We sell pet feeders, small food choppers and folding washing machines, and have them built under contract. We want one DC gear motor to drive them all.

1. Volume is 500,000 a year. This is a cheap product, and cost comes right after function.
2. It runs on 12 V through two leads, which we solder on at the rear. Swapping polarity reverses it. Our board supplies 1 A continuously and 4 A in a jam, and cuts a jam within 2 seconds.
3. It gives 0.21 N m at about 137 rpm, in both directions, in runs of up to ten minutes. From standstill it must pull at least 0.9 N m to free a stuck load.
4. The shaft also carries 10 N sideways at the middle of its flats.
5. Our couplers need a 6 mm shaft with two flats, 4.5 mm across, over the last 5 mm, and an M3 thread in its end. The tip stands 20.7 mm in front of the mounting plane.
6. It bolts behind a flat panel with a 16 mm opening for the shaft, whose axis is 13.4 mm from the centre of a 57 mm screw circle. One M3 or M3.5 screw sits on each side, 90 degrees from the shaft's direction in one panel and 104 degrees in the other.
7. Behind the panel there is room for 56 by 72 mm, but only 13 mm deep. Further back there is a 33 mm round space on the circle's centre, ending 64 mm behind the panel.
8. Mass is at most 160 g.
9. With the power off, a user must be able to turn the driven part by hand.
10. It works indoors, dry, at 5 to 40 °C.
11. A slower version in the same housing will probably follow.

The maker should be an established small-motor firm with presses, moulding, machining, winding and assembly lines, and regular suppliers of castings, powder-metal parts, springs, rubber, heat treatment, plating and electronics.

**Design reasoning**

## What the motor must give

Two leads and reversal by polarity call for a brushed permanent-magnet motor. A brushless one would need its own controller. A small brushed motor works well near 6,800 rpm, so 137 rpm asks for a reduction of about 50.

I allow 90 percent for each gear mesh. The jam sizes the teeth, because stall torque is more than five times the rated torque.

## Fitting 50 to 1 into 13 mm

| Option | Result at the brief's limits |
|---|---|
| Worm | A single-start worm of 50 to 1 locks, so nobody can turn it by hand. It also lays the motor across a space 13 mm deep |
| Planetary | Its output is central, so it still needs an offset pair, besides ring gears, planets and carriers |
| Three equal spur stages | A last pair of 12 and 44 teeth, module 0.8, has a wheel about 18.2 mm in tip radius. At 13.4 mm offset it reaches 31.6 mm; the room ends at 28 |
| Five stages, each above the last | Five 2.1 mm wheels and four 0.5 mm gaps take 12.5 mm; two 0.8 mm sheets leave 11.4 |
| **Five stages, up and down again** | Three rows of wheels fit into 8.7 mm |

The output wheel also has to pass the motor pinion. Their axes are 13.4 mm apart and the pinion's tip radius is 3.5 mm, so the wheel must stay under 9.9 mm. With 22 teeth it has 9.4, which leaves 0.5 mm.

The tooth pairs are 15/51, 13/19, 16/35, 14/35 and 12/22, a ratio of 49.8. The wheels stand in a ring around the motor axis. The third is highest, and the output wheel is back at the floor. The price of five meshes is efficiency: 0.9^5 = 0.59.

## Teeth under the load of a jam

The motor stalls at 0.040 N m. The tooth loads from motor to output are then 13, 23, 40, 90 and 147 N.

- **Fast gears:** plastic, driven by a brass motor pinion. The acetal pinion of the first gear sees 23 / (1.8 × 0.8 × 0.32) = 50 MPa, against a yield near 65 when cold.
- **Slow gears:** sintered steel, hardened. The last pinion sees 147 / (2.3 × 0.8 × 0.3) = 266 MPa, four times what acetal bears.
- **Second gear:** a filled-nylon wheel pressed on a steel pinion, since the change of material falls there.

Steel wheels stand 0.5 mm apart in height. Plastic wheels have 0.6 mm above and below, which also takes the stubs of their moulding gates.

## A pressed housing that sets the centres

A moulded box with 2.5 mm walls would be 8.7 + 5 = 13.7 mm deep, which is too much. A drawn cup and a flat cover of 0.8 mm steel give 11.3 mm, with 1 mm of rim above the cover. One die pierces all the floor's holes, so it sets every centre distance.

Four hardened pins, 2.22 mm thick, are pressed into the floor and enter half-sheared seats in the cover, so each is held at both ends. The gear bores are 2.3 mm. That play takes the scatter of moulded and sintered bores, and no bore needs honing. A moulded carrier on the floor sets the height of the gears on the pins.

Each ear has two 4.6 mm holes, one for each panel. The cover has a fifth pin seat for a slower train.

## Output shaft and its bearings

The shaft runs in a sintered steel collar in the cover and a bronze bush in the floor, about 10 mm apart. The side load acts about 18.4 mm beyond the collar's middle and puts 10 × 18.4 / 10 = 18 N on the bush. The output gear adds about 23 N. On a 3.9 mm journal with 1.3 mm of effective length that makes 41 / (3.9 × 1.3) = 8 MPa, at a rubbing speed of only 0.03 m/s.

The output gear is harder than the shaft. Four serrations in its bore bite in by 0.08 mm on the diameter, and two flats with 0.1 mm of play back them up in a stall.

## The motor

The can is 27.7 mm across, with two ferrite magnets around an 18 mm, three-tooth rotor. Each rotor tooth is 4.8 mm wide on a 14 mm stack and carries an estimated 116 µWb: 116 / (4.8 × 14) = 1.73 T.

- **Winding:** 120 turns of 0.16 mm wire a tooth, in delta, give 3.86 ohms with the brushes and 13.3 mN m for each ampere.
- **Rated:** 7 mN m takes 7 / 13.3 + 0.12 = 0.65 A and runs at 6,830 rpm.
- **Stall:** 12 / 3.86 = 3.1 A with each brush on one segment. Where a brush bridges two, it is 12 / (5.04 / 2 + 0.5) = 4.0 A. At 3.1 A, two seconds put 65 J into the copper. With the rotor still, two thirds of that go into one coil of 1.04 g, which can heat up by 43 / (1.04 × 0.385) = 107 K.
- **Flux return:** the 0.9 mm can alone would have to carry about 2.8 T. A 0.8 mm steel sleeve over it brings that to about 1.6 T.

The winding and brushes lose 0.65² × 3.86 = 1.6 W at rated load. Vents in the can and end cap let air through.

## Pieces and processes

At 500,000 a year, dies and moulds pay for themselves, and most pieces leave them nearly finished.

| Pieces | Material | Process and what it asks |
|---|---|---|
| Cup, can | DC01 steel, zinc plated | Deep drawn, pierced; rounded corners |
| Cover, sleeve | Galvanised DX51D | Stamped; the sleeve is curled |
| Pinion 2, gears 3 and 4, output gear | Sintered steel | Pressed along one axis, hardened |
| Collar; inner bush and rotor bearings | Sintered steel; sintered bronze | Pressed, sized, oil-filled; on the collar and rotor bearings, lead-ins end in small lands |
| First gear | Acetal | Moulded; three gates |
| Wheel 2, carrier | PA6-GF30 | Moulded |
| End cap, insulators | PA6 | Moulded |
| Commutator hub and ring | PPS-GF40 | Moulded; bears soldering heat |
| Motor pinion; spacer | Brass C360 | Turned and hobbed; turned |
| Output shaft | 11SMnPb30 | Turned, milled, tapped, nickel plated |
| Gear pins; rotor shaft | 100Cr6; stainless 420 | Formed from wire, hardened, ground |
| Laminations | M400-50A | Stamped, interlocked in the die |
| Segments, tags, brush leaves | Copper, brass C260, phosphor bronze | Stamped and formed |
| Magnet spring | Spring steel | Bent wire |

Magnets, brushes, winding wire, slot film, varistor, thrust washers and two M2.5 screws are bought.

## Wiring, assembly and service

The two leads are soldered to rear tags. Current passes through tag, leaf and brush to the commutator, where six coil ends are soldered into three hooks. There are no other cables.

The rotor is built first. Magnets, spring and rotor go into the can. Fixture pins hold the brushes open while the end cap goes on, and the can is staked over it. The motor is screwed on from inside the cup, before the gears cover its screws. The gears go in from above: first, second, output, fourth, third. After greasing, the cup's rim is staked over the cover at four places. The unit is replaced whole, not repaired.

## Check against the brief

| Need | Verdict |
|---|---|
| Volume, low cost | Processes suit the volume; not costed |
| 1 A, 4 A in a jam | 1 A met, at 0.65 A. 4 A missed in the cold: a jam can draw 4.0 A at 20 °C and about 4.2 at 5 °C, so the winding needs about 5 percent more resistance, which costs either speed or the warm margin in stall torque, or the buyer must allow more. Reversed at full speed it would draw up to (12 + 11.5) / 3.02 = 7.8 A, so the board must let it stop first |
| 0.21 N m at about 137 rpm | Met by calculation: 0.21 / (49.8 × 0.59) = 0.0071 N m at the motor, which gives 136 rpm; efficiency to be tested |
| 0.9 N m from standstill | Met by calculation when cold, 1.17 N m. Not shown warm: about 0.94 at 60 °C is only 4 percent over, on an estimated efficiency; starting friction, and the torque straight after a hot run or a jam, to be tested. If it falls short, the ratio or the magnets must change |
| Ten-minute runs at 40 °C | Temperature to be tested |
| Jam for 2 s | To be tested, after a change: at 60 °C the acetal yields near 42 MPa and sees about 40, more where a brush bridges two segments, so the first gear's pinion needs a stronger plastic or wider teeth. One coil heats up by as much as 107 K, and the wire's enamel has yet to be chosen for that |
| 10 N sideways | Met on bearing pressure, 8 MPa where oil-filled sintered bronze bears about 14; wear to be tested |
| Shaft and panel | Met: 6 mm shaft, flats 4.5 mm across over 5 mm, M3 in its end, tip 20.7 mm out, both hole pairs; the neck is 12.6 mm across in the 16 mm opening. A screw head or nut behind the ear may be only 6 mm across, so M3.5 needs a small head there |
| Room | Met: 50.3 by 64.1 mm (of 56 by 72), 11.3 deep (of 13); motor 29.3 across (of 33), ending 56.3 behind the panel (of 64) |
| 160 g | Met: about 135 to 140 g, estimated |
| Turned by hand | No mesh locks; effort to be tested |
| Dry indoor use | Met; the vents leave the motor open to dust and splashes |
| Slower version | Prepared in the cover only; the floor needs one more hole, and the carrier one more boss |

Three more weak spots stay open. There is no slip clutch, so a dead stop at full speed can damage the plastic teeth; the shock load has to be worked out, and the buyer asked whether the coupler can slip or give. Output backlash is about 3 degrees, an estimate, which the buyer has yet to judge. The can and sleeve reach about 1.9 T if only the wall behind the magnets counts; if the measured flux falls short, the sleeve must be thicker.

design.py (build123d, millimetres) builds the pieces and their assembly, and ends with product, the parts list, where each made piece names the folder of its shop programs. Its other words: bodies: what moves as one, the first standing still; joins: how the copies of a body hold; joints: a tree, each at 0 in the pose drawn; couples: gears, screws, belts and cables; springs: their two ends; cables: drawn only; order: each copy with the way it comes from, and how far; show: about six seconds of the product at work; stands: false if it is held, hung or bolted down; mounted: what a wall, door or bench holds; in_place: wound, tied or threaded where it sits; yearly: how many are made in a year; spec: the ratings, loads, sizes and flows of such a product; drives: what moves each axis; tools: tool points with their payload. Part 1 of 2:

FILE: design.py
"""JS50 DC gear motor, metal build: a 12 V brush motor behind a five-stage spur gearbox of 50 to 1."""

import math
from collections import namedtuple

from build123d import *


# ---------------------------------------------------------------- Cup and cover
CUP_D, CUP_H, SHEET = 50, 11.3, 0.8
CUP_CORNER, RIM_BEND, RIM_LIP = 2.2, 0.4, 0.15
NOTCH_W, NOTCH_DEPTH = 16.6, 1.8
EAR_W, EAR_REACH, EAR_CORNER, EAR_ROOT = 14.3, 31.8, 3.3, 0.6
EAR_ANGLE, EAR_HOLE_SPREAD = 83, 7
EAR_CIRCLE, EAR_HOLE = 57, 4.6  # mounting face: four holes on a 57 circle; one screw in each ear, M3 or M3.5 with a head to 6 across
PEG_SPAN, PEG_HOLE = 40.6, 2.4  # two holes in the floor
STAKE_W, STAKE_H, STAKE_REACH, STAKE_ANGLE = 2.2, 0.5, 0.8, 45
COVER_PLAY, BOSS_PLAY = 0.05, 0.1
SEAT_D, SEAT_H, CENTRE_MARK = 2.3, 0.6 * SHEET, 3
SHEAR_GAP = 0.05  # by so much the pit under a seat is narrower than the seat
NECK_H, NECK_BEND = 1.5, 0.2
COLLAR_D, COLLAR_H = 11, 4.1
COLLAR_FLANGE_D, COLLAR_FLANGE_H = 14, 1.7

# ---------------------------------------------------------------- Output shaft
OUTPUT_OFFSET, OUTPUT_ANGLE = 13.4, 30
SHAFT_D, SHAFT_OUT, SHAFT_CHAMFER = 6, 21.7, 0.3  # output face: 6 round, 4.5 across flats, tapped M3
FLATS, FLAT_L = 4.5, 5
END_THREAD, END_PITCH, END_SINK = 3, 0.5, 3.5
END_THREAD_L, END_DRILL_L = 6, 8.5
SHOULDER_D, GEAR_SEAT_D = 7.5, 6
JOURNAL_D, OUTPUT_WASHER_D = 4, 8
JOURNAL_PLAY, JOURNAL_SUNK = 0.1, 0.3  # the bush's bore closes as it is pressed into the floor, and the can lies under the journal's end

# ---------------------------------------------------------------- Fits, on the diameter
RUN, PRESS, PRESS_PLASTIC, PRESS_SHEET = 0.04, 0.04, 0.06, 0.08
END_PLAY, ROTOR_PLAY, WASHER_T = 0.2, 0.2, 0.2  # along the axis: each gear in all, the rotor at each end
LEAD_IN, LAND = 0.25, 0.15

# ---------------------------------------------------------------- Gear train
Teeth = namedtuple("Teeth", "module count shift")
PRESSURE_ANGLE, BACKLASH = 20, 0.14  # backlash of a mesh, in modules
MESHES = [  # pinion and wheel, from the motor to the output
    (Teeth(0.4, 15, 0.25), Teeth(0.4, 51, -0.25)),
    (Teeth(0.8, 13, 0.25), Teeth(0.8, 19, -0.25)),
    (Teeth(0.5, 16, 0.4), Teeth(0.5, 35, -0.4)),
    (Teeth(0.5, 14, 0.3), Teeth(0.5, 35, -0.3)),
    (Teeth(0.8, 12, 0.25), Teeth(0.8, 22, -0.25)),
]
PINIONS, WHEELS = zip(*MESHES)
HEADINGS = (59, -65.5, -122)  # from the motor to pin 1, on to pin 2, on to pin 3
SPARE_SEAT_R, SPARE_SEAT_ANGLE = 13.3, 120  # takes a fifth gear in the slower ratios
PIN_D, GEAR_BORE = 2.22, 2.3  # the play takes the scatter of a moulded bore, and of a sintered and hardened one
PIN_FLANGE_D, PIN_FLANGE_H, PIN_POINT, PIN_POINT_H, PIN_END_GAP = 3.2, 0.4, 0.3, 0.15, 0.08
FLOOR_PRESS, FLOOR_SUNK = 0.06, 0.05  # pins, pegs and bush in the floor, short of its outer face
HUB_D, GEAR_1_HUB, THRUST_H = 5.6, 4.6, 0.1
SPIGOT_D, SPIGOT_FLATS, SPIGOT_PRESS = 6.4, 5.4, 0.05
OUTPUT_BORE_D, OUTPUT_BORE_FLATS, OUTPUT_BORE_CORNER = 6.6, 4.6, 0.8
SERRATION_D, SERRATION_ANGLE, SERRATION_FLANK, SERRATION_ROOT = 5.96, 25, 30, 0.25
# The wheels lie in three rows, with levels counted from the floor of the cup. The gap between two rows takes the end play, the tilt on the pins and the tolerances.
ROW_GAP, LOW_ROW_TOP, MIDDLE_ROW_W = 0.5, 3.2, 2.1
PLASTIC_GAP, WHEEL_1_W = 0.6, 1.9  # the gap under and over each plastic wheel also takes the stubs of its gates
PINION_4_FOOT, OUTPUT_GEAR_FOOT = 0.9, 0.9
MOTOR_PINION_LEVEL, PINION_OVER = (0.9, 3.5), 0.3  # each pinion reaches past its wheel
CARRIER_D, CARRIER_T, CARRIER_BOSS, CARRIER_PAD, CARRIER_BORE = 43.6, 0.8, 3.8, 5.2, 2.4
CARRIER_SCREW_HOLE, CARRIER_RIB_L, CARRIER_PLAY = 4.8, 4, 0.3
BUSH_D, BUSH_SPIGOT_D, BUSH_H = 8, 7, 1.1

# ---------------------------------------------------------------- Motor, outside; depths run back from its front face
MOTOR_ANGLE = 21
CAN_D, CAN_L, CAN_T, CAN_CORNER = 27.7, 35.5, 0.9, 0.9
BOSS_D, BOSS_H, BOSS_BEND = 10, 1.4, 0.2  # motor face of the 385 size: boss 10, two M2.5 at 16
SCREW_D, SCREW_PITCH, SCREW_SPAN, SCREW_HOLE = 2.5, 0.45, 16, 2.7
SCREW_L, SCREW_HEAD_D, SCREW_HEAD_H = 3, 4.5, 0.6
THREAD_COLLAR_D, THREAD_L = SCREW_D + CAN_T, 3 * SCREW_PITCH  # extruded as high as the metal of the hole gives
VENT_L, VENT_W, VENT_DEPTH = 12, 4, 27.8
END_STOP_R, END_STOP_H, END_STOP_ANGLE = 3.4, 0.8, 62
KEY_W, KEY_H, KEY_PLAY = 3, 2, 0.06
GAP_STOP_W, GAP_STOP_L = 1.5, 3
CAN_STAKE_W, CAN_STAKE_H, DENT = 2, 0.9, 0.55
SLEEVE_T, SLEEVE_L, SLEEVE_DEPTH = 0.8, 20.3, 3.9
SLEEVE_NOTCH_W, SLEEVE_NOTCH_H = 1.6, 2.3
SEAM_ARC, SEAM_ANGLE, SLEEVE_FREE = 18, 86, 7
CAP_D, CAP_H, CAP_GROOVE_W, CAP_GROOVE_R = 27.5, 2.5, 2.2, 12.2
REAR_BOSS_D, REAR_BOSS_H, SHAFT_STUB = 10, 2.2, 2
TAG_W, TAG_T, TAG_OUT, TAG_R = 2.8, 0.5, 7, 11.35  # solder tag, as wide and thick as the 2.8 x 0.5 tab of IEC 61210
EYE_W, EYE_L, EYE_FROM_TIP, TAG_TIP = 1.3, 2.6, 2.3, 0.7

# ---------------------------------------------------------------- Motor, inside
ROTOR_BORE, ROTOR_SHAFT_D, KNURL_D, KNURL_LEAD = 2.3, 2.27, 2.36, 0.5
ROTOR_SEAT, PLASTIC_SEAT = 2.25, 2.2
MAGNET_BORE, MAGNET_L, MAGNET_DEPTH, MAGNET_GAP, GLUE_LINE = 18.7, 20, 4.5, 8.8, 0.02
SPRING_WIRE, SPRING_LEG, SPRING_R, SPRING_DEPTH, SPRING_FREE = 0.8, 11, 10.6, 7, 10
ARMATURE_D, LAMINATION_T, LAMINATIONS, POLES = 18, 0.5, 28, 3
TOOTH_W, CORE_D, SLOT_D, SHOE_R, SLOT_MOUTH = 4.8, 6.4, 15.8, 6.4, 2.2
DOWEL_D, DOWEL_HOLE, DOWEL_R, DOWEL_L = 1, 1.2, 7.6, 0.8
LOCK_D, LOCK_R, LOCK_H, LOCK_PRESS = 1.2, 4.6, 0.25, 0.02
LINER_T, LINER_BEND, LINER_PLAY = 0.2, 0.2, 0.1
INSULATOR_T, INSULATOR_LAP, INSULATOR_HUB_D, GUARD_W = 0.8, 0.3, 4.4, 7.2
COIL_R, COIL_BUILD, COIL_WIRE, TURNS = 2.9, 2, 0.16, 120
DOG_W, DOG_H, DOG_PLAY = 1, 0.8, 0.1
COMMUTATOR_D, SEGMENT_T, SEGMENT_L, SLIT_ANGLE = 6, 0.4, 7.4, 8
LUG_W, LUG_R, LUG_BEND, LUG_PLAY, LUG_POCKET, HOOK_H = 1.6, 6, 0.3, 0.06, 0.8, 1.6
HUB_NECK, HUB_FLANGE_D, HUB_FLANGE_T, HUB_NOSE, RIB_W, RIB_H = 0.8, 8, 1.6, 0.4, 0.32, 0.2
VARISTOR_D, VARISTOR_BORE, VARISTOR_T = 12.7, 9.5, 1
RING_D, RING_T, RING_PRESS = 8.4, 2, 0.03
SPACER_D, SPACER_GAP, ROTOR_WASHER_D = 4, 0.3, 4.5
BEARING_FLANGE_D, BEARING_FLANGE_H = 11.6, 1.7
REAR_BEARING_D, REAR_BEARING_L, CAP_SHAFT_HOLE = 6, 3.5, 3
CAP_FLOOR, CAP_WALL, CAP_SPIGOT_H, CAP_POST_H = 1.5, 1.2, 4.3, 3
LIP_W, LIP_H, LIP_STAKED_H = 0.7, 0.6, 0.33
POCKET_W, POCKET_T, POCKET_DEPTH, BURR_W, BURR_H = 4.6, 1.3, 1.2, 0.4, 0.5
CAP_VENT_R, CAP_VENT_W, CAP_VENT_ARC, CAP_VENT_ANGLE = 8, 1.8, 22, 35
PARK_D, PARK_ALONG, PARK_LIFT = 1.4, 2.5, 0.7
BLADE_W, RIVET_D, RIVET_SPAN, RIVET_H = 5, 1, 2.4, 0.3
LEAF_T, LEAF_W, LEAF_FOOT, LEAF_R, LEAF_TIP = 0.12, 4, 3, 6.9, 3.4
LEAF_ANGLE, LEAF_BEND = 50, 0.6
LEAF_FREE = (14, 10)  # preload at heel and knee, so that the leaf follows its brush as it wears and keeps it in time
BRUSH_DEPTH, BRUSH_W, BRUSH_H, BRUSH_BEVEL, TANG_W, TANG_H, TANG_OUT = 31.1, 2.4, 3, 0.4, 2, 2.2, 0.8
DRAFT = 1

# ---------------------------------------------------------------- Worked out from the sizes
MOTOR_L = CAN_L + CAP_H
FACE_Z = TAG_OUT + MOTOR_L
FLOOR_Z = FACE_Z + SHEET
COVER_Z = FACE_Z + CUP_H - NOTCH_DEPTH
TIP_Z = COVER_Z + SHEET + SHAFT_OUT
ROOM = COVER_Z - FLOOR_Z
HUB_TOP = ROOM - END_PLAY
IN_FLOOR = SHEET - FLOOR_SUNK
PIN_TOP = ROOM + SEAT_H - PIN_END_GAP
MIDDLE_ROW_FOOT = LOW_ROW_TOP + ROW_GAP
MIDDLE_ROW_TOP = MIDDLE_ROW_FOOT + MIDDLE_ROW_W
HIGH_ROW_FOOT, HIGH_ROW_TOP = MIDDLE_ROW_TOP + ROW_GAP, HUB_TOP - THRUST_H
WHEEL_1_FOOT = CARRIER_T + PLASTIC_GAP
WHEEL_2_FOOT, WHEEL_2_TOP = WHEEL_1_FOOT + WHEEL_1_W + PLASTIC_GAP, HIGH_ROW_FOOT - PLASTIC_GAP
WHEEL_2_W = WHEEL_2_TOP - WHEEL_2_FOOT
GEAR_FEET = (WHEEL_1_FOOT, WHEEL_2_FOOT, MIDDLE_ROW_FOOT - PINION_OVER, PINION_4_FOOT)
CUP_BORE, CAN_BORE, BOSS_BORE = CUP_D - 2 * SHEET, CAN_D - 2 * CAN_T, BOSS_D - 2 * CAN_T
SHAFT_FOOT = JOURNAL_SUNK - SHEET
SHAFT_L = TIP_Z - FLOOR_Z - SHAFT_FOOT
GEAR_SEAT_FROM, GEAR_SEAT_TO = (level - SHAFT_FOOT for level in (BUSH_H, LOW_ROW_TOP))
SHOULDER_TOP = ROOM - COLLAR_FLANGE_H - END_PLAY - WASHER_T - SHAFT_FOOT
STACK_L = LAMINATIONS * LAMINATION_T
STACK_DEPTH = MAGNET_DEPTH + (MAGNET_L - STACK_L) / 2
INSULATOR_H = INSULATOR_T + COIL_BUILD
SPACER_DEPTH = CAN_T + BEARING_FLANGE_H + ROTOR_PLAY + WASHER_T
SPACER_L = STACK_DEPTH - INSULATOR_H - SPACER_GAP - SPACER_DEPTH
GUARD_R = SHOE_R - INSULATOR_LAP
HUB_DEPTH = STACK_DEPTH + STACK_L + INSULATOR_H
HUB_L = CAN_L - ROTOR_PLAY - WASHER_T - HUB_DEPTH
RING_DEPTH = HUB_DEPTH + HUB_NECK + HUB_FLANGE_T
LUG_DEPTH = RING_DEPTH - LUG_POCKET
BARREL_R = COMMUTATOR_D / 2 - SEGMENT_T
ROTOR_TIP = SHEET + MOTOR_PINION_LEVEL[1]
ROTOR_L = ROTOR_TIP + MOTOR_L + REAR_BOSS_H + SHAFT_STUB
SPRING_BEND = (MAGNET_GAP - SPRING_WIRE + PRESS) / 2
KNURL_FROM = ROTOR_L - ROTOR_TIP - STACK_DEPTH - STACK_L
TAG_L = FACE_Z - BRUSH_DEPTH
BLADE_DOWN = MOTOR_L - CAP_POST_H - BRUSH_DEPTH
RATIO = math.prod(wheel.count / pinion.count for pinion, wheel in MESHES)
ON_FLOOR = (Align.CENTER, Align.CENTER, Align.MIN)


def polar(radius, angle):
    return Vector(radius, 0).rotate(Axis.Z, angle)


def heading(start, end):
    return math.degrees(math.atan2(end.Y - start.Y, end.X - start.X))


def gear_axes():
    """The motor, the four pins and the output, each at its mesh's centre distance from the one before."""
    spans = [pinion.module * (pinion.count + wheel.count) / 2 for pinion, wheel in MESHES]
    axes, output = [Vector()], Vector(-OUTPUT_OFFSET, 0)
    for span, angle in zip(spans, HEADINGS):
        axes.append(axes[-1] + polar(span, angle))
    chord = (output - axes[-1]).length
    swing = math.degrees(math.acos((chord**2 + spans[3] ** 2 - spans[4] ** 2) / (2 * chord * spans[3])))
    return [*axes, axes[-1] + polar(spans[3], heading(axes[-1], output) + swing), output]


def gear_angles():
    """How far each axis is turned, so that teeth stand in gaps from the output back to the motor."""
    angles = [OUTPUT_ANGLE]
    for k in reversed(range(len(MESHES))):
        line, (pinion, wheel) = heading(AXES[k + 1], AXES[k]), MESHES[k]
        turn = line + 180 + 180 / pinion.count - (angles[0] - line) * wheel.count / pinion.count
        angles.insert(0, turn % (360 / pinion.count))
    return angles


AXES = gear_axes()
ANGLES = gear_angles()
PINS, OUTPUT = AXES[1:-1], AXES[-1]
SEATS = [*PINS, polar(SPARE_SEAT_R, SPARE_SEAT_ANGLE)]
SCREWS = [polar(SCREW_SPAN / 2, MOTOR_ANGLE + side) for side in (0, 180)]
END_STOPS, CAP_VENTS = ([side + way * angle for side in (0, 180) for way in (1, -1)] for angle in (END_STOP_ANGLE, CAP_VENT_ANGLE))
PEGS = [Vector(0, way * PEG_SPAN / 2) for way in (1, -1)]


# ---------------------------------------------------------------- Sketches that several pieces use
def outline(corners, plane=Plane.XY):
    """A face through corners (u, v); a third number rounds that corner."""
    with BuildSketch(plane) as face:
        with BuildLine():
            Polyline(*[corner[:2] for corner in corners], close=True)
        make_face()
        for u, v, radius in (corner for corner in corners if len(corner) == 3):
            fillet(face.vertices().sort_by_distance((u, v, 0))[0], radius)
    return face.sketch


def toothed(teeth, level=0):
    """An involute gear with round roots and a tooth on +x."""
    module, count, shift = teeth
    pressure, pitch = math.radians(PRESSURE_ANGLE), module * count / 2
    base, tip, root = pitch * math.cos(pressure), pitch + module * (1 + shift), pitch - module * (1.25 - shift)
    thickness = math.pi / 2 + 2 * shift * math.tan(pressure) - BACKLASH / 2
    start = max(base, root + 0.3 * module)

    def half_tooth(radius):
        roll = math.acos(min(base / radius, 1))
        return math.degrees(thickness / count + math.tan(pressure) - pressure - math.tan(roll) + roll)

    radii = [start + (tip - start) * (k / 4) ** 1.5 for k in range(5)]
    rising = [polar(r, -half_tooth(r)) for r in radii]
    falling = [polar(r, half_tooth(r)) for r in reversed(radii)]
    with BuildLine() as tooth:
        Spline(*rising)
        ThreePointArc(rising[-1], polar(tip, 0), falling[0])
        Spline(*falling)
        ThreePointArc(falling[-1], polar(root, 180 / count), polar(start, 360 / count - half_tooth(start)))
    with BuildSketch(Plane.XY.offset(level)) as gear:
        make_face([edge.rotate(Axis.Z, 360 * k / count) for k in range(count) for edge in tooth.edges()])
    return gear.sketch


def two_flats(diameter, across, level=0):
    with BuildSketch(Plane.XY.offset(level)) as face:
        Circle(diameter / 2)
        Rectangle(2 * diameter, across, mode=Mode.INTERSECT)
    return face.sketch


def make_ring(outside, bore, length):
    with BuildPart() as ring:
        Cylinder(outside / 2, length, align=ON_FLOOR)
        Hole(bore / 2)
    return ring.part


def make_turned_bush(outside, bore, length):
    with BuildPart() as bush:
        Cylinder(outside / 2, length, align=ON_FLOOR)
        chamfer(bush.edges().filter_by(GeomType.CIRCLE), LEAD_IN)
        with Locations((0, 0, length)):
            CounterSinkHole(bore / 2, bore / 2 + LEAD_IN, length, 90)
    return bush.part


def sintered_end(outside, bore, level, way):
    """The corners of a sintered bush's end, from outside to bore; each lead-in ends in a land, so that the punch has no feather edge."""
    back = level - way * LEAD_IN
    return [(outside / 2, back), (outside / 2 - LAND, back), (outside / 2 - LAND - LEAD_IN, level),
            (bore / 2 + LAND + LEAD_IN, level), (bore / 2 + LAND, back), (bore / 2, back)]


def make_flanged_bush(outside, bore, length, flange_d, flange_h):
    """The flange lies under z = 0."""
    with BuildPart() as bush:
        revolve(outline([*sintered_end(flange_d, bore, -flange_h, -1)[3:][::-1], (flange_d / 2, -flange_h), (flange_d / 2, 0), (outside / 2, 0, 0.3),
                         *sintered_end(outside, bore, length, 1)], Plane.XZ), Axis.Z)
    return bush.part


# ---------------------------------------------------------------- Gearbox housing
def cup_faces(reach):
    """The inner and the outer face of the drawn cup, from the axis to the edge of its flange."""
    inner = [(0, SHEET), (CUP_BORE / 2, SHEET, CUP_CORNER), (CUP_BORE / 2, CUP_H, RIM_BEND + SHEET), (reach, CUP_H)]
    outer = [(0, 0), (CUP_D / 2, 0, CUP_CORNER + SHEET), (CUP_D / 2, CUP_H - SHEET, RIM_BEND), (reach, CUP_H - SHEET)]
    return inner, outer


def cup_holes():
    """Centre, diameter and height of each hole in the floor and the ears; one die pierces them all, and so sets every centre distance."""
    ears = [polar(EAR_CIRCLE / 2, side * (EAR_ANGLE + way * EAR_HOLE_SPREAD)) for side in (1, -1) for way in (1, -1)]
    return [(Vector(), BOSS_D + BOSS_PLAY, 0), (OUTPUT, BUSH_SPIGOT_D - FLOOR_PRESS, 0), *[(at, PIN_D - FLOOR_PRESS, 0) for at in PINS],
            *[(at, SCREW_HOLE, 0) for at in SCREWS], *[(at, PEG_HOLE, 0) for at in PEGS], *[(at, EAR_HOLE, CUP_H - SHEET) for at in ears]]


def make_cup_blank():
    """The cup before its rim is staked."""
    inner, outer = cup_faces(EAR_REACH + 2)
    with BuildPart() as cup:
        revolve(outline(outer + inner[::-1], Plane.XZ), Axis.Z)
        with BuildSketch(Plane.XY.offset(-1)) as trim:
            Circle(CUP_D / 2 + RIM_LIP)
            for angle in (EAR_ANGLE, -EAR_ANGLE):
                RectangleRounded(EAR_REACH, EAR_W, EAR_CORNER, rotation=angle, align=(Align.MIN, Align.CENTER))
            fillet([v for v in trim.vertices() if abs(v.Y) > EAR_W and Vector(v).length < CUP_D / 2 + 2 * RIM_LIP], EAR_ROOT)
        extrude(amount=CUP_H + 2, mode=Mode.INTERSECT)
        with Locations((0, 0, CUP_H - NOTCH_DEPTH)):
            Box(2 * CUP_D, NOTCH_W, CUP_H, align=ON_FLOOR, mode=Mode.SUBTRACT)
        for at, diameter, level in cup_holes():
            with Locations((at.X, at.Y, level + SHEET)):
                Hole(diameter / 2, SHEET)
    return cup.part


def make_cup():
    cover_top = CUP_H - NOTCH_DEPTH + SHEET
    lug = [(-STAKE_REACH, 0), (SHEET / 2, 0), (SHEET / 2, STAKE_H), (-STAKE_REACH, STAKE_H, 0.8 * STAKE_H)]
    with BuildPart() as cup:
        add(make_cup_blank())
        for angle in range(STAKE_ANGLE, 360, 90):
            rim = Plane(polar(CUP_BORE / 2, angle) + (0, 0, cover_top), x_dir=polar(1, angle), z_dir=polar(1, angle - 90))
            with BuildSketch(rim):
                with Locations((0, STAKE_H)):
                    Rectangle(4 * SHEET, CUP_H, align=(Align.CENTER, Align.MIN))
            extrude(amount=STAKE_W / 2, both=True, mode=Mode.SUBTRACT)
            extrude(outline(lug, rim), amount=STAKE_W / 2, both=True)
    return cup.part


def cover_outline():
    """A disc with two tongues, which lie in the notches of the cup."""
    with BuildSketch() as face:
        Circle(CUP_D / 2)
        Rectangle(2 * CUP_D, NOTCH_W - 2 * COVER_PLAY, mode=Mode.INTERSECT)
        Circle(CUP_BORE / 2 - COVER_PLAY)
    return face.sketch


def neck_faces(reach, height):
    """The under and the upper face of the neck that is drawn up round the collar."""
    under = [(reach, 0), (COLLAR_D / 2, 0, NECK_BEND + SHEET), (COLLAR_D / 2, height)]
    upper = [(reach, SHEET), (COLLAR_D / 2 + SHEET, SHEET, NECK_BEND), (COLLAR_D / 2 + SHEET, height)]
    return under, upper


def cover_marks():
    """Centre and diameter of the half-sheared seats; each pit is as deep as its peg is high, and fits the tip of a gear pin."""
    return [(Vector(), CENTRE_MARK), *[(at, SEAT_D) for at in SEATS]]


def make_cover():
    reach = COLLAR_D / 2 + 2 * SHEET
    under, upper = neck_faces(reach, SHEET + NECK_H)
    with BuildPart() as cover:
        extrude(cover_outline(), amount=SHEET)
        with Locations(OUTPUT):
            Hole(reach)
        revolve(outline(under + upper[::-1], Plane.XZ.shift_origin(OUTPUT)), Axis(OUTPUT, (0, 0, 1)))
        for at, diameter in cover_marks():
            with Locations(at):
                Cylinder(diameter / 2, SHEET + SEAT_H, align=ON_FLOOR)
                Cylinder((diameter - SHEAR_GAP) / 2, SEAT_H, align=ON_FLOOR, mode=Mode.SUBTRACT)
    return cover.part


def make_collar():
    return make_flanged_bush(COLLAR_D + PRESS_SHEET, SHAFT_D, SHEET + COLLAR_H, COLLAR_FLANGE_D, COLLAR_FLANGE_H)


def make_carrier():
    """Pegged to the floor of the cup over the pins' flanges, it sets each gear's height, and is open under the output gear.
    A rib, which ends short of the second wheel's gates, keeps that wheel on its spigot"""
    window = WHEELS[4].module * (WHEELS[4].count + 3) / 2
    with BuildPart() as carrier:
        with BuildSketch():
            Circle(CARRIER_D / 2)
            Circle((BOSS_D + CARRIER_PLAY) / 2, mode=Mode.SUBTRACT)
            SlotCenterToCenter(SCREW_SPAN, CARRIER_SCREW_HOLE, MOTOR_ANGLE, mode=Mode.SUBTRACT)
            with Locations(2 * OUTPUT):
                SlotCenterToCenter(2 * OUTPUT_OFFSET, 2 * window, mode=Mode.SUBTRACT)
        extrude(amount=CARRIER_T)
        with BuildSketch(Plane.XY.offset(CARRIER_T)):
            with Locations(PINS[1]):
                Rectangle(CARRIER_RIB_L, CARRIER_T + 0.2, rotation=HEADINGS[1], align=(Align.MIN, Align.CENTER))
        extrude(amount=WHEEL_2_FOOT - END_PLAY - CARRIER_T, taper=DRAFT)
        for at, top in zip(PINS, GEAR_FEET):
            with Locations(at):
                Cylinder(CARRIER_PAD / 2, PINION_4_FOOT, align=ON_FLOOR)
                Cone(CARRIER_BOSS / 2 + top * math.tan(math.radians(DRAFT)), CARRIER_BOSS / 2, top, align=ON_FLOOR)
            with Locations(Plane(at, z_dir=(0, 0, -1))):
                CounterBoreHole(CARRIER_BORE / 2, (PIN_FLANGE_D + CARRIER_PLAY) / 2, PIN_FLANGE_H + FLOOR_SUNK, top)
        with Locations(*PEGS):
            Cylinder((PEG_HOLE + FLOOR_PRESS) / 2, IN_FLOOR, align=(Align.CENTER, Align.CENTER, Align.MAX))
        chamfer(carrier.edges().group_by(Axis.Z)[0], LEAD_IN)
    return carrier.part


def pin_profile():
    """Radius and height of a gear pin's corners, from its foot to its tip."""
    shank, flange, point = PIN_D / 2, PIN_FLANGE_D / 2, PIN_D / 2 - PIN_POINT
    return [(point, -IN_FLOOR), (shank, LEAD_IN - IN_FLOOR), (shank, 0), (flange, 0), (flange, PIN_FLANGE_H), (shank, PIN_FLANGE_H),
            (shank, PIN_TOP - PIN_POINT_H), (point, PIN_TOP)]


def make_gear_pin():
    """Pressed into the floor until its flange, z = 0, stands square on it; its tip lies in a seat of the cover, short of the bottom."""
    with BuildPart() as pin:
        revolve(outline([(0, -IN_FLOOR), *pin_profile(), (0, PIN_TOP)], Plane.XZ), Axis.Z)
    return pin.part


def make_inner_bush():
    """Oil-filled bronze. Its shoulder, z = 0, stands on the floor, and its spigot is pressed through it."""
    bore, spigot, body, top = JOURNAL_D / 2, BUSH_SPIGOT_D / 2, BUSH_D / 2, BUSH_H
    with BuildPart() as bush:
        revolve(outline([(bore, -IN_FLOOR), (spigot - LAND, -IN_FLOOR), (spigot, LAND - IN_FLOOR), (spigot, 0), (body, 0),
                         (body, top), (bore + LAND, top), (bore, top - LAND)], Plane.XZ), Axis.Z)
    return bush.part


def make_motor_screw():
    with BuildPart() as screw:
        revolve(outline([(0, -SCREW_L), (SCREW_D / 2 - 0.3, -SCREW_L), (SCREW_D / 2, 0.3 - SCREW_L), (SCREW_D / 2, 0), (SCREW_HEAD_D / 2, 0),
                         (SCREW_HEAD_D / 2, SCREW_HEAD_H, 0.4), (0, SCREW_HEAD_H)], Plane.XZ), Axis.Z)
        for plane in (Plane.XZ, Plane.YZ):
            extrude(outline([(-1.3, SCREW_HEAD_H), (-0.4, -0.3), (0.4, -0.3), (1.3, SCREW_HEAD_H)], plane), amount=0.25, both=True, mode=Mode.SUBTRACT)
    return screw.part


# ---------------------------------------------------------------- Gears; those on pins stand on their own lowest face
def make_motor_pinion():
    width = MOTOR_PINION_LEVEL[1] - MOTOR_PINION_LEVEL[0]
    with BuildPart() as pinion:
        extrude(toothed(PINIONS[0]), amount=width)
        with Locations((0, 0, width)):
            CounterSinkHole(ROTOR_SEAT / 2, ROTOR_SEAT / 2 + LEAD_IN, width, 90)
    return pinion.part


def make_gear_1():
    """The coarse pinion is solid, and its hub reaches up to the cover."""
    pinion, top = (level - WHEEL_1_FOOT for level in (WHEEL_2_TOP + PINION_OVER, HUB_TOP))
    with BuildPart() as gear:
        extrude(toothed(WHEELS[0]), amount=WHEEL_1_W)
        extrude(toothed(PINIONS[1], WHEEL_1_W), amount=pinion - WHEEL_1_W)
        Cone(GEAR_1_HUB / 2 + top * math.tan(math.radians(DRAFT)), GEAR_1_HUB / 2, top, align=ON_FLOOR)
        with Locations(Plane.XY.rotated((180, 0, 0))):
            CounterSinkHole(GEAR_BORE / 2, GEAR_BORE / 2 + LEAD_IN, top, 90)
    return gear.part


def make_wheel_2():
    with BuildPart() as wheel:
        extrude(toothed(WHEELS[1]), amount=WHEEL_2_W)
        extrude(two_flats(SPIGOT_D - SPIGOT_PRESS, SPIGOT_FLATS - SPIGOT_PRESS), amount=WHEEL_2_W, mode=Mode.SUBTRACT)
        chamfer(wheel.faces().sort_by(Axis.Z)[-1].inner_wires()[0].edges(), LEAD_IN)
    return wheel.part


def thrust_face(level):
    """The low, tapered hub that runs against the cover."""
    return outline([(0, level), (HUB_D / 2, level), (HUB_D / 2 - THRUST_H, level + THRUST_H), (0, level + THRUST_H)], Plane.XZ)


def make_pinion_2():
    """Like the two gears after it: sintered, hardened and filled with oil; it runs on its pin in the bore that the core rod leaves."""
    spigot, top = WHEEL_2_W, HIGH_ROW_TOP - GEAR_FEET[1]
    with BuildPart() as pinion:
        extrude(two_flats(SPIGOT_D, SPIGOT_FLATS), amount=spigot)
        extrude(toothed(PINIONS[2], spigot), amount=top - spigot)
        revolve(thrust_face(top), Axis.Z)
        Hole(GEAR_BORE / 2)
    return pinion.part


def make_gear_3():
    step, top = (level - GEAR_FEET[2] for level in (HIGH_ROW_FOOT, HIGH_ROW_TOP))
    with BuildPart() as gear:
        extrude(toothed(PINIONS[3]), amount=step)
        extrude(toothed(WHEELS[2], step), amount=top - step)
        revolve(thrust_face(top), Axis.Z)
        Hole(GEAR_BORE / 2)
    return gear.part


def make_gear_4():
    step, top = (level - PINION_4_FOOT for level in (MIDDLE_ROW_FOOT, MIDDLE_ROW_TOP))
    with BuildPart() as gear:
        extrude(toothed(PINIONS[4]), amount=step)
        extrude(toothed(WHEELS[3], step), amount=top - step)
        Cylinder(HUB_D / 2, HUB_TOP - PINION_4_FOOT, align=ON_FLOOR)
        Hole(GEAR_BORE / 2)
    return gear.part


def output_bore():
    """Clear of the seat but for four serrations, which bite into the soft shaft and so spare the hardened hub; the flats back them in a stall."""
    slope = math.tan(math.radians(SERRATION_FLANK))
    apex, rim = (SERRATION_D - LAND / slope) / 2, OUTPUT_BORE_D / 2
    serration = outline([(apex, 0), (rim, (apex - rim) * slope), (rim, (rim - apex) * slope)])
    with BuildSketch() as bore:
        add(two_flats(OUTPUT_BORE_D, OUTPUT_BORE_FLATS))
        for angle in (SERRATION_ANGLE, -SERRATION_ANGLE):
            with PolarLocations(0, 2, angle):
                add(serration, mode=Mode.SUBTRACT)
        fillet([v for v in bore.vertices() if Vector(v).length > SERRATION_D / 2 and LAND < abs(v.Y) < FLATS / 2], SERRATION_ROOT)
        fillet([v for v in bore.vertices() if abs(v.Y) > FLATS / 2], OUTPUT_BORE_CORNER)
        add(two_flats(SERRATION_D, OUTPUT_BORE_FLATS))
    return bore.sketch


def make_output_gear():
    """Sintered and hardened, like its pinion; the inner bush reaches into a recess of its underside."""
    width, recess = LOW_ROW_TOP - OUTPUT_GEAR_FOOT, BUSH_H - OUTPUT_GEAR_FOOT
    with BuildPart() as gear:
        extrude(toothed(WHEELS[4]), amount=width)
        Cone(BUSH_D / 2 + LEAD_IN + recess, BUSH_D / 2 + LEAD_IN, recess, align=ON_FLOOR, mode=Mode.SUBTRACT)
        extrude(output_bore(), amount=width, mode=Mode.SUBTRACT)
    return gear.part


def shaft_profile():
    """Radius and height of the output shaft's corners, from the inner journal to the tip."""
    journal, seat, shoulder, shank, edge = (JOURNAL_D - JOURNAL_PLAY) / 2, (GEAR_SEAT_D + PRESS) / 2, SHOULDER_D / 2, (SHAFT_D - RUN) / 2, SHAFT_CHAMFER
    return [(journal - edge / 2, 0), (journal, edge / 2), (journal, GEAR_SEAT_FROM), (seat - edge, GEAR_SEAT_FROM), (seat, GEAR_SEAT_FROM + edge), (seat, GEAR_SEAT_TO),
            (shoulder, GEAR_SEAT_TO), (shoulder, SHOULDER_TOP), (shank, SHOULDER_TOP), (shank, SHAFT_L - edge), (shank - edge, SHAFT_L)]


def make_output_shaft():
    core = (END_THREAD - END_PITCH) / 2
    point = core / math.tan(math.radians(70))
    with BuildPart() as shaft:
        revolve(outline([(0, 0), *shaft_profile(), (0, SHAFT_L)], Plane.XZ), Axis.Z)
        for level, length in ((GEAR_SEAT_FROM, GEAR_SEAT_TO - GEAR_SEAT_FROM), (SHAFT_L - FLAT_L, FLAT_L)):
            with Locations((0, FLATS, level), (0, -FLATS, level)):
                Box(2 * SHAFT_D, FLATS, length, align=ON_FLOOR, mode=Mode.SUBTRACT)
        with Locations((0, 0, SHAFT_L)):
            CounterSinkHole(END_THREAD / 2, END_SINK / 2, END_THREAD_L, 90)
        revolve(outline([(0, SHAFT_L), (0, SHAFT_L - END_DRILL_L), (core, SHAFT_L - END_DRILL_L + point), (core, SHAFT_L)], Plane.XZ), Axis.Z, mode=Mode.SUBTRACT)
    return shaft.part


# ---------------------------------------------------------------- Stator; the tags and vents lie on its x axis
def can_faces(top, bottom):
    """The inner and the outer face of the drawn can, from its bearing boss to its rim."""
    inner = [(BOSS_BORE / 2, top), (BOSS_BORE / 2, -CAN_T, BOSS_BEND + CAN_T), (CAN_BORE / 2, -CAN_T, CAN_CORNER), (CAN_BORE / 2, bottom)]
    outer = [(BOSS_D / 2, top), (BOSS_D / 2, 0, BOSS_BEND), (CAN_D / 2, 0, CAN_CORNER + CAN_T), (CAN_D / 2, bottom)]
    return inner, outer


def can_wall(angle):
    """A plane inside the can that faces its wall at this angle; y runs along the axis."""
    return Plane(polar(CAN_BORE / 3, angle), x_dir=polar(1, angle + 90), z_dir=polar(1, angle))


def make_can_blank():
    """The can before its wall is dented and staked; the notch in its rim takes the key of the cap."""
    inner, outer = can_faces(BOSS_H, -CAN_L)
    with BuildPart() as can:
        revolve(outline(inner + outer[::-1], Plane.XZ), Axis.Z)
        with BuildSketch(Plane.YZ):
            with Locations((0, -VENT_DEPTH)):
                SlotOverall(VENT_L, VENT_W)
        extrude(amount=CAN_D, both=True, mode=Mode.SUBTRACT)
        with BuildSketch(can_wall(0)):
            with Locations((0, -CAN_L)):
                RectangleRounded(KEY_W + KEY_PLAY, 2 * (KEY_H + LEAD_IN), CAN_T / 2)
        extrude(amount=CAN_D / 2, mode=Mode.SUBTRACT)
        with PolarLocations(SCREW_SPAN / 2, 2):
            Cylinder(THREAD_COLLAR_D / 2, THREAD_L, align=(Align.CENTER, Align.CENTER, Align.MAX))
            Hole(SCREW_D / 2, THREAD_L)
    return can.part


def end_stops(wall):
    """Four half domes, sheared along the magnets' front ends and pushed in from this radius."""
    with BuildPart() as domes:
        with Locations(*[polar(wall + END_STOP_R - END_STOP_H, angle) - (0, 0, MAGNET_DEPTH) for angle in END_STOPS]):
            Sphere(END_STOP_R, arc_size1=0, align=ON_FLOOR)
        Cylinder(wall + CAN_T / 2, CAN_L, mode=Mode.INTERSECT)
    return domes.part


def make_can():
    """Two dents stop the magnets' edges and four half domes their front ends; four stakes hold the cap."""
    with BuildPart() as dents:
        with BuildSketch(can_wall(0)):
            with Locations((0, -MAGNET_DEPTH - MAGNET_L / 2)):
                with GridLocations(MAGNET_GAP - GAP_STOP_W, 0, 2, 1):
                    Rectangle(GAP_STOP_W, GAP_STOP_L)
        extrude(amount=CAN_D / 2)
        with BuildSketch(*[can_wall(angle) for angle in range(STAKE_ANGLE, 360, 90)]):
            with Locations((0, -CAN_L)):
                Rectangle(CAN_STAKE_W, CAN_STAKE_H, align=(Align.CENTER, Align.MIN))
        extrude(amount=CAN_D / 2)
    with BuildPart() as can:
        add(make_can_blank())
        add(end_stops(CAN_BORE / 2))
        add(end_stops(CAN_D / 2), mode=Mode.SUBTRACT)
        add(dents.part & Pos(0, 0, -CAN_L) * make_ring(CAN_D + 1, CAN_D - 2 * DENT, CAN_L), mode=Mode.SUBTRACT)
        add(dents.part & Pos(0, 0, -CAN_L) * make_ring(CAN_BORE + 0.2, CAN_BORE - 2 * DENT, CAN_L))
    return can.part


def make_sleeve():
    """The flux ring, open along its seam; it springs onto the can."""
    radius = (CAN_D - PRESS) / 2
    with BuildPart() as sleeve:
        with BuildSketch(Plane.XZ.rotated((0, 0, SEAM_ANGLE + SEAM_ARC / 2))):
            with Locations((radius, 0)):
                Rectangle(SLEEVE_T, SLEEVE_L, align=(Align.MIN, Align.MAX))
        revolve(axis=Axis.Z, revolution_arc=360 - SEAM_ARC)
        Box(CAN_D, SLEEVE_NOTCH_W, SLEEVE_NOTCH_H, align=(Align.MAX, Align.CENTER, Align.MAX), mode=Mode.SUBTRACT)
    return sleeve.part


def make_magnet():
    with BuildPart() as magnet:
        with BuildSketch():
            Circle(CAN_BORE / 2 - GLUE_LINE)
            Circle(MAGNET_BORE / 2, mode=Mode.SUBTRACT)
            with Locations((0, MAGNET_GAP / 2)):
                Rectangle(CAN_D, CAN_D, align=(Align.CENTER, Align.MIN), mode=Mode.INTERSECT)
        extrude(amount=-MAGNET_L)
        chamfer(magnet.edges().filter_by(GeomType.CIRCLE).group_by(Edge.radius)[0], 0.5)
    return magnet.part


def make_magnet_spring():
    """Wedges the two magnets against the dents in the opposite gap."""
    with BuildPart() as spring:
        with BuildLine(Plane.YZ) as path:
            Line((-SPRING_BEND, -SPRING_LEG), (-SPRING_BEND, 0))
            ThreePointArc((-SPRING_BEND, 0), (0, SPRING_BEND), (SPRING_BEND, 0))
            Line((SPRING_BEND, 0), (SPRING_BEND, -SPRING_LEG))
        with BuildSketch(Plane.XY.offset(-SPRING_LEG)):
            with Locations((0, -SPRING_BEND)):
                Circle(SPRING_WIRE / 2)
        sweep(path=path.line)
    return spring.part


def make_front_bearing():
    return make_flanged_bush(BOSS_BORE + PRESS, ROTOR_BORE, CAN_T + BOSS_H, BEARING_FLANGE_D, BEARING_FLANGE_H)


def make_rear_bearing():
    with BuildPart() as bearing:
        revolve(outline(sintered_end(REAR_BEARING_D, ROTOR_BORE, 0, -1)[::-1] + sintered_end(REAR_BEARING_D, ROTOR_BORE, REAR_BEARING_L, 1), Plane.XZ), Axis.Z)
    return bearing.part


def cap_groove(angle):
    """The way of a staking punch, from the cap's rear face up to the ledge behind which the can is dented."""
    depth = CAP_H + CAN_STAKE_H
    with BuildPart() as groove:
        with BuildSketch(Plane(polar(CAP_GROOVE_R, angle) + (0, 0, depth), x_dir=polar(1, angle), z_dir=(0, 0, -1))):
            Rectangle(CAP_H, CAP_GROOVE_W, align=(Align.MIN, Align.CENTER))
        extrude(amount=depth + REAR_BOSS_H, taper=-DRAFT)
    return groove.part


def make_end_cap(staked=True):
    """Its rear face is z = 0. The lip round the bearing's seat is moulded upright, and hot-staked over the bearing.
    One key sets the brushes to the magnets. Through two holes, pins of the fixture hold the leaves' tips open while the cap goes on."""
    top, spigot = CAP_H + CAP_SPIGOT_H, (CAN_BORE - RUN) / 2
    room, boss, seat = spigot - CAP_WALL, REAR_BOSS_D / 2, (REAR_BEARING_D - PRESS_PLASTIC) / 2
    if staked:
        _, land, edge = sintered_end(REAR_BEARING_D, ROTOR_BORE, CAP_H, 1)[:3]
        lip = [(seat + LIP_W, CAP_H + LIP_STAKED_H), (edge[0], CAP_H + LIP_STAKED_H), edge, land, (seat, land[1])]
    else:
        lip = [(seat + LIP_W, CAP_H + LIP_H), (seat + LAND, CAP_H + LIP_H), (seat, CAP_H + LIP_H - LEAD_IN)]
    lean = CAP_SPIGOT_H * math.tan(math.radians(DRAFT))
    park = Vector(PARK_ALONG, LEAF_R - LEAF_T + PARK_LIFT - PARK_D / 2)
    with BuildPart() as cap:
        revolve(outline([(CAP_SHAFT_HOLE / 2, -REAR_BOSS_H), (boss, -REAR_BOSS_H, 0.8), (boss, 0, 0.4), (CAP_D / 2, 0, 0.4), (CAP_D / 2, CAP_H), (spigot, CAP_H),
                         (spigot - lean, top - 0.3), (spigot - lean - 0.3, top), (room + lean, top), (room, CAP_FLOOR, 0.4), (boss - 0.5, CAP_FLOOR, 0.4), (boss - 0.5, CAP_H),
                         (seat + LIP_W, CAP_H), *lip, (seat, CAP_H - REAR_BEARING_L), (CAP_SHAFT_HOLE / 2, CAP_H - REAR_BEARING_L)], Plane.XZ), Axis.Z)
        with BuildSketch(Plane.XY.offset(CAP_FLOOR)):
            with PolarLocations(CAP_GROOVE_R - CAP_WALL / 2, 4, STAKE_ANGLE):
                Rectangle(CAP_WALL, CAP_GROOVE_W + 2 * CAP_WALL)
        extrude(amount=CAP_H + CAN_STAKE_H + CAP_WALL - CAP_FLOOR, taper=DRAFT)
        with BuildSketch(Plane.XY.offset(CAP_FLOOR)):
            with PolarLocations(TAG_R - TAG_T, 2):
                Rectangle(2 * CAP_WALL, BLADE_W + 1)
        extrude(amount=CAP_POST_H - CAP_FLOOR)
        with BuildSketch(Plane.YZ.offset(spigot - CAP_WALL / 2)) as key:
            with Locations((0, CAP_H)):
                Rectangle(KEY_W, KEY_H, align=(Align.CENTER, Align.MIN))
            chamfer(key.vertices().group_by(Axis.Y)[-1], 2 * LEAD_IN)
        extrude(amount=2 * CAP_WALL)
        Cylinder(CAP_D / 2, 2 * top, mode=Mode.INTERSECT)
        with BuildSketch():
            with PolarLocations(TAG_R - TAG_T / 2, 2):
                Rectangle(TAG_T - PRESS, TAG_W - PRESS_PLASTIC)
            for angle in CAP_VENTS:
                SlotArc(CenterArc((0, 0), CAP_VENT_R, angle - CAP_VENT_ARC / 2, CAP_VENT_ARC), CAP_VENT_W)
            with Locations(park, -park):
                Circle(PARK_D / 2)
        extrude(amount=CAP_POST_H, mode=Mode.SUBTRACT)
        with PolarLocations(TAG_R - TAG_T / 2, 2):
            Box(POCKET_T, POCKET_W, POCKET_DEPTH, align=ON_FLOOR, mode=Mode.SUBTRACT)
        for angle in range(STAKE_ANGLE, 360, 90):
            add(cap_groove(angle), mode=Mode.SUBTRACT)
    return cap.part


# ---------------------------------------------------------------- Brush gear; z points from the tag to the motor's axis, y along that axis
def tag_corners():
    right = [(TAG_W / 2 - TAG_TIP, -TAG_L), (TAG_W / 2, TAG_TIP - TAG_L), (TAG_W / 2, -BLADE_DOWN), (BLADE_W / 2, -BLADE_DOWN, 0.3), (BLADE_W / 2, LEAF_W / 2, 0.3)]
    return right + [(-corner[0], *corner[1:]) for corner in reversed(right)]


def make_tag_blank():
    """The tag with its two half-sheared pegs still straight."""
    with BuildPart() as tag:
        extrude(outline(tag_corners()), amount=TAG_T, dir=(0, 0, 1))
        with BuildSketch():
            with Locations((0, EYE_FROM_TIP - TAG_L)):
                SlotOverall(EYE_L, EYE_W, rotation=90)
        extrude(amount=TAG_T, mode=Mode.SUBTRACT)
        with GridLocations(RIVET_SPAN, 0, 2, 1):
            Cylinder(RIVET_D / 2, TAG_T + RIVET_H, align=ON_FLOOR)
            Cylinder(RIVET_D / 2, RIVET_H, align=ON_FLOOR, mode=Mode.SUBTRACT)
    return tag.part


def make_tag():
    """Its pegs are peened over the leaf; in the cap's pocket a burr is staked up from each edge, so that it can't be pushed in."""
    head = 0.6 * (RIVET_H - LEAF_T)
    face = BRUSH_DEPTH - MOTOR_L
    floor, edge = face + POCKET_DEPTH, TAG_W / 2
    nick = BURR_W * BURR_H / (POCKET_DEPTH - BURR_H)
    with BuildPart() as tag:
        add(make_tag_blank())
        split(bisect_by=Plane.XY.offset(TAG_T + LEAF_T), keep=Keep.BOTTOM)
        with BuildSketch(Plane.XY.offset(TAG_T + LEAF_T)):
            with GridLocations(RIVET_SPAN, 0, 2, 1):
                Circle(0.65 * RIVET_D)
        extrude(amount=head)
        with BuildSketch():
            with Locations((0, floor)):
                Rectangle(TAG_W + 2 * BURR_W, BURR_H, align=(Align.CENTER, Align.MAX))
        extrude(amount=TAG_T)
        with BuildSketch():
            with Locations((edge, face), (-edge, face)):
                Rectangle(2 * nick, POCKET_DEPTH - BURR_H, align=(Align.CENTER, Align.MIN))
        extrude(amount=TAG_T, mode=Mode.SUBTRACT)
    return tag.part


def leaf_path():
    """The corners of the leaf's back, from its riveted foot to its tip."""
    knee = (LEAF_R - LEAF_FOOT) * math.tan(math.radians(LEAF_ANGLE))
    return [(-BLADE_W / 2, 0), (LEAF_FOOT, 0), (LEAF_R, knee), (LEAF_R, TAG_R - TAG_T + LEAF_TIP)]

def make_leaf():
    foot, heel, knee, tip = leaf_path()
    heel_in, knee_in = (LEAF_T * math.tan(math.radians(angle / 2)) for angle in (LEAF_ANGLE, 90 - LEAF_ANGLE))
    back = [foot, (*heel, LEAF_BEND + LEAF_T), (*knee, LEAF_BEND + LEAF_T), tip]
    front = [(tip[0] - LEAF_T, tip[1]), (knee[0] - LEAF_T, knee[1] + knee_in, LEAF_BEND), (heel[0] - heel_in, LEAF_T, LEAF_BEND), (foot[0], LEAF_T)]
    with BuildPart() as leaf:
        extrude(outline(back + front, Plane.XZ), amount=LEAF_W / 2, both=True)
        with GridLocations(RIVET_SPAN, 0, 2, 1):
            Hole((RIVET_D + RUN) / 2, 2 * LEAF_T)
        with Locations((LEAF_R, 0, TAG_R - TAG_T)):
            Box(1, TANG_H - PRESS_SHEET, TANG_W - PRESS_SHEET, mode=Mode.SUBTRACT)
    return leaf.part


def make_brush():
    """Its origin lies on the motor's axis; the bevels lead it onto the commutator."""
    radius, edge = COMMUTATOR_D / 2, BRUSH_H / 2
    with BuildPart() as brush:
        Box(LEAF_R - LEAF_T, BRUSH_H, BRUSH_W, align=(Align.MIN, Align.CENTER, Align.CENTER))
        Box(LEAF_R + TANG_OUT, TANG_H, TANG_W, align=(Align.MIN, Align.CENTER, Align.CENTER))
        revolve(outline([(0, -edge), (radius + BRUSH_BEVEL, -edge), (radius, BRUSH_BEVEL - edge), (radius, edge - BRUSH_BEVEL), (radius + BRUSH_BEVEL, edge), (0, edge)]),
                Axis.Y, mode=Mode.SUBTRACT)
    return brush.part


# ---------------------------------------------------------------- Rotor; its first tooth lies on +x
def make_rotor_shaft():
    """The stack slips over the journal and is pressed up a lead-in onto a straight knurl, which carries the torque."""
    with BuildPart() as shaft:
        Cylinder(ROTOR_SHAFT_D / 2, ROTOR_L, align=ON_FLOOR)
        chamfer(shaft.edges().filter_by(GeomType.CIRCLE), LEAD_IN)
        with Locations((0, 0, KNURL_FROM)):
            Cylinder(KNURL_D / 2, STACK_L, align=ON_FLOOR)
        with Locations((0, 0, KNURL_FROM + STACK_L)):
            Cone(KNURL_D / 2, ROTOR_SHAFT_D / 2, KNURL_LEAD, align=ON_FLOOR)
    return shaft.part


def pole_star(diameter, lap=0):
    """Three teeth with their pole shoes; lap narrows the slots all round."""
    with BuildSketch() as star:
        Circle(diameter / 2)
        Circle(SLOT_D / 2 - lap, mode=Mode.SUBTRACT)
        with PolarLocations(diameter / 2, POLES, 180 / POLES):
            Rectangle(diameter / 3, SLOT_MOUTH, mode=Mode.SUBTRACT)
        with PolarLocations(SHOE_R - lap, POLES):
            Rectangle(diameter / 2, SLOT_D * 0.65, align=(Align.MIN, Align.CENTER))
            Rectangle(SHOE_R - lap, TOOTH_W + 2 * lap, align=(Align.MAX, Align.CENTER))
        Circle(CORE_D / 2 + lap)
        Circle(diameter / 2, mode=Mode.INTERSECT)
        fillet(star.vertices(), 0.25)
    return star.sketch


def make_lamination():
    """A half-sheared peg on each tooth locks it into the next, so that the stack leaves the die as one block."""
    with BuildPart() as lamination:
        extrude(pole_star(ARMATURE_D), amount=LAMINATION_T)
        Hole(ROTOR_BORE / 2)
        with PolarLocations(DOWEL_R, POLES):
            Hole(DOWEL_HOLE / 2)
        with PolarLocations(LOCK_R, POLES):
            Cylinder((LOCK_D + LOCK_PRESS) / 2, LAMINATION_T + LOCK_H, align=ON_FLOOR)
            Cylinder(LOCK_D / 2, LOCK_H, align=ON_FLOOR, mode=Mode.SUBTRACT)
    return lamination.part


def liner_path():
    """The corners of one half of the slot on +x, from the core along tooth and shoe to the mouth."""
    tooth, across = polar(1, 180 / POLES), polar(1, 180 / POLES - 90)
    flank = across * TOOTH_W / 2
    return [flank + tooth * (CORE_D / 2 - flank.X) / tooth.X, flank + tooth * SHOE_R, tooth * SHOE_R + across * math.sqrt(SLOT_D**2 / 4 - SHOE_R**2),
            Vector(math.sqrt(SLOT_D**2 - SLOT_MOUTH**2) / 2, SLOT_MOUTH / 2)]


def make_slot_liner():
    """Polyester film that covers all the iron of a slot; the rims of the two insulators shut it in."""
    half = liner_path()
    with BuildPart() as liner:
        with BuildSketch():
            with BuildLine():
                FilletPolyline(*[(corner.X, -corner.Y) for corner in reversed(half)], *half, radius=LINER_BEND + LINER_T)
                offset(amount=LINER_T, side=Side.RIGHT)
            make_face()
        extrude(amount=STACK_L - LINER_PLAY, dir=(0, 0, 1))
    return liner.part


def dogs(diameter, width, level=0):
    """One arm toward each tooth, so that the commutator is in time whichever way it seats."""
    with BuildSketch(Plane.XY.offset(level)) as star:
        with PolarLocations(0, POLES):
            Rectangle(diameter, width, align=(Align.MIN, Align.CENTER))
        Circle(diameter / 2, mode=Mode.INTERSECT)
    return star.sketch


def make_insulator():
    """Its underside lies on the stack. The shaft centres it, and three dowels, with room in their holes, clock it; it overhangs the slots and their liners all round."""
    with BuildPart() as insulator:
        extrude(pole_star(ARMATURE_D - 0.4, INSULATOR_LAP), amount=INSULATOR_T)
        Cylinder(INSULATOR_HUB_D / 2, INSULATOR_H, align=ON_FLOOR)
        with BuildSketch(Plane.XY.offset(INSULATOR_T)):
            with PolarLocations(GUARD_R, POLES):
                Rectangle(INSULATOR_T, GUARD_W, align=(Align.MIN, Align.CENTER))
        extrude(amount=COIL_BUILD)
        with BuildSketch():
            with PolarLocations(DOWEL_R, POLES):
                Circle(DOWEL_D / 2)
        extrude(amount=-DOWEL_L)
        Hole(PLASTIC_SEAT / 2)
        with PolarLocations(LOCK_R, POLES):
            Cylinder(LOCK_D / 2 + DOG_PLAY, LOCK_H, align=ON_FLOOR, mode=Mode.SUBTRACT)
        extrude(dogs(INSULATOR_HUB_D + 0.2, DOG_W + DOG_PLAY, INSULATOR_H), amount=-DOG_H, mode=Mode.SUBTRACT)
    return insulator.part


def make_coil():
    """The turns round one tooth, as one solid, with its origin in the middle of the stack"""
    width, height = TOOTH_W + 2 * INSULATOR_LAP, STACK_L + 2 * INSULATOR_T
    with BuildPart() as coil:
        with BuildSketch(Plane.YZ.offset(COIL_R)):
            RectangleRounded(width + 2 * COIL_BUILD, height + 2 * COIL_BUILD, COIL_BUILD + 0.4)
        extrude(amount=GUARD_R - COIL_R)
        fillet([edge for face in coil.faces().filter_by(Axis.X) for edge in face.edges()], 0.6)
        Box(ARMATURE_D, width, height, mode=Mode.SUBTRACT)
    return coil.part


def make_commutator_hub():
    """Its neck, z = 0, stands on the rear insulator and keeps the flange off the coils. Each lug lies in a pocket of the flange, and a rib in each slit."""
    neck, flange, top = INSULATOR_HUB_D / 2, HUB_FLANGE_D / 2, HUB_NECK + HUB_FLANGE_T
    with BuildPart() as hub:
        revolve(outline([(0, 0), (neck, 0), (neck, HUB_NECK), (flange, HUB_NECK), (flange, top), (BARREL_R, top), (BARREL_R, top - LUG_POCKET + SEGMENT_L),
                         (BARREL_R - HUB_NOSE, HUB_L), (0, HUB_L)], Plane.XZ), Axis.Z)
        with BuildSketch(Plane.XY.offset(top)):
            with PolarLocations(0, POLES, 180 / POLES):
                Rectangle(HUB_FLANGE_D, LUG_W + LUG_PLAY, align=(Align.MIN, Align.CENTER))
            Circle(BARREL_R, mode=Mode.SUBTRACT)
        extrude(amount=-LUG_POCKET, mode=Mode.SUBTRACT)
        extrude(dogs(2 * (BARREL_R + RIB_H), RIB_W, top), amount=SEGMENT_L - LUG_POCKET)
        extrude(dogs(COMMUTATOR_D, RIB_W, top), amount=RING_T)
        extrude(dogs(INSULATOR_HUB_D, DOG_W), amount=DOG_PLAY - DOG_H)
        Hole(ROTOR_SEAT / 2)
    return hub.part


def segment_faces(hook, length):
    """The inner and the outer face of a segment, from the tip of its hook along its lug and its running face."""
    inner = [(LUG_R, hook), (LUG_R, 0, LUG_BEND + SEGMENT_T), (BARREL_R, 0, LUG_BEND + SEGMENT_T), (BARREL_R, length)]
    outer = [(LUG_R - SEGMENT_T, hook), (LUG_R - SEGMENT_T, SEGMENT_T, LUG_BEND), (COMMUTATOR_D / 2, SEGMENT_T, LUG_BEND), (COMMUTATOR_D / 2, length)]
    return inner, outer


def make_segment():
    """Its lug ends in a hook, round which the flyer loops the wire; the loop is soldered, and the varistor on the tips then closes the hooks."""
    inner, outer = segment_faces(HOOK_H, SEGMENT_L)
    arc = 360 / POLES - SLIT_ANGLE
    edge = Plane.XZ.rotated((0, 0, -arc / 2))
    with BuildPart() as segment:
        revolve(outline(inner + outer[::-1], edge), Axis.Z, arc)
        Box(4 * LUG_R, LUG_W, 4 * SEGMENT_L, mode=Mode.INTERSECT)
        with BuildSketch(edge):
            with Locations((BARREL_R, LUG_POCKET)):
                Rectangle(SEGMENT_T, SEGMENT_L - LUG_POCKET, align=(Align.MIN, Align.MIN))
        revolve(axis=Axis.Z, revolution_arc=arc)
    return segment.part


def make_commutator_ring():
    """Pressed over segments and ribs down to the flange, it holds the segments on the barrel and their lugs in the pockets.
    Heat-cured epoxy on the flange keeps it from working off."""
    with BuildPart() as ring:
        Cylinder(RING_D / 2, RING_T, align=ON_FLOOR)
        with Locations((0, 0, RING_T)):
            CounterSinkHole((COMMUTATOR_D - RING_PRESS) / 2, COMMUTATOR_D / 2 + LEAD_IN, RING_T, 90)
    return ring.part


def make_spacer():
    """Pressed on to a gauge, clear of the insulator: it sets the rotor's end play whatever the height of the stack."""
    return make_turned_bush(SPACER_D, ROTOR_SEAT, SPACER_L)


# ---------------------------------------------------------------- Places
def in_gearbox(axis, level):
    return Location((AXES[axis].X, AXES[axis].Y, FLOOR_Z + level), (0, 0, ANGLES[axis]))


def in_stator(depth, angle=0):
    return Location((0, 0, FACE_Z - depth), (0, 0, MOTOR_ANGLE + angle))


def on_rotor(depth, angle=0, backward=False):
    return Location((0, 0, FACE_Z - depth), (0, 0, ANGLES[0] + angle)) * Rot(180 * backward, 0, 0)


def on_tag(side, inward=0):
    return in_stator(BRUSH_DEPTH, side) * Plane((TAG_R - inward, 0, 0), x_dir=(0, -1, 0), z_dir=(-1, 0, 0)).location


SPRING_PLACE = in_stator(SPRING_DEPTH + MAGNET_GAP / 2) * Pos(-SPRING_R, 0, 0)
SIDES = (0, 180)
TEETH = [360 * k / POLES for k in range(POLES)]
SLOTS = [angle + 180 / POLES for angle in TEETH]

if __name__ == "__main__":
    pin, screw, magnet, tag, leaf, brush = make_gear_pin(), make_motor_screw(), make_magnet(), make_tag(), make_leaf(), make_brush()
    lamination, liner, insulator, coil, segment = make_lamination(), make_slot_liner(), make_insulator(), make_coil(), make_segment()
    rotor_washer = make_ring(ROTOR_WASHER_D, ROTOR_BORE, WASHER_T)
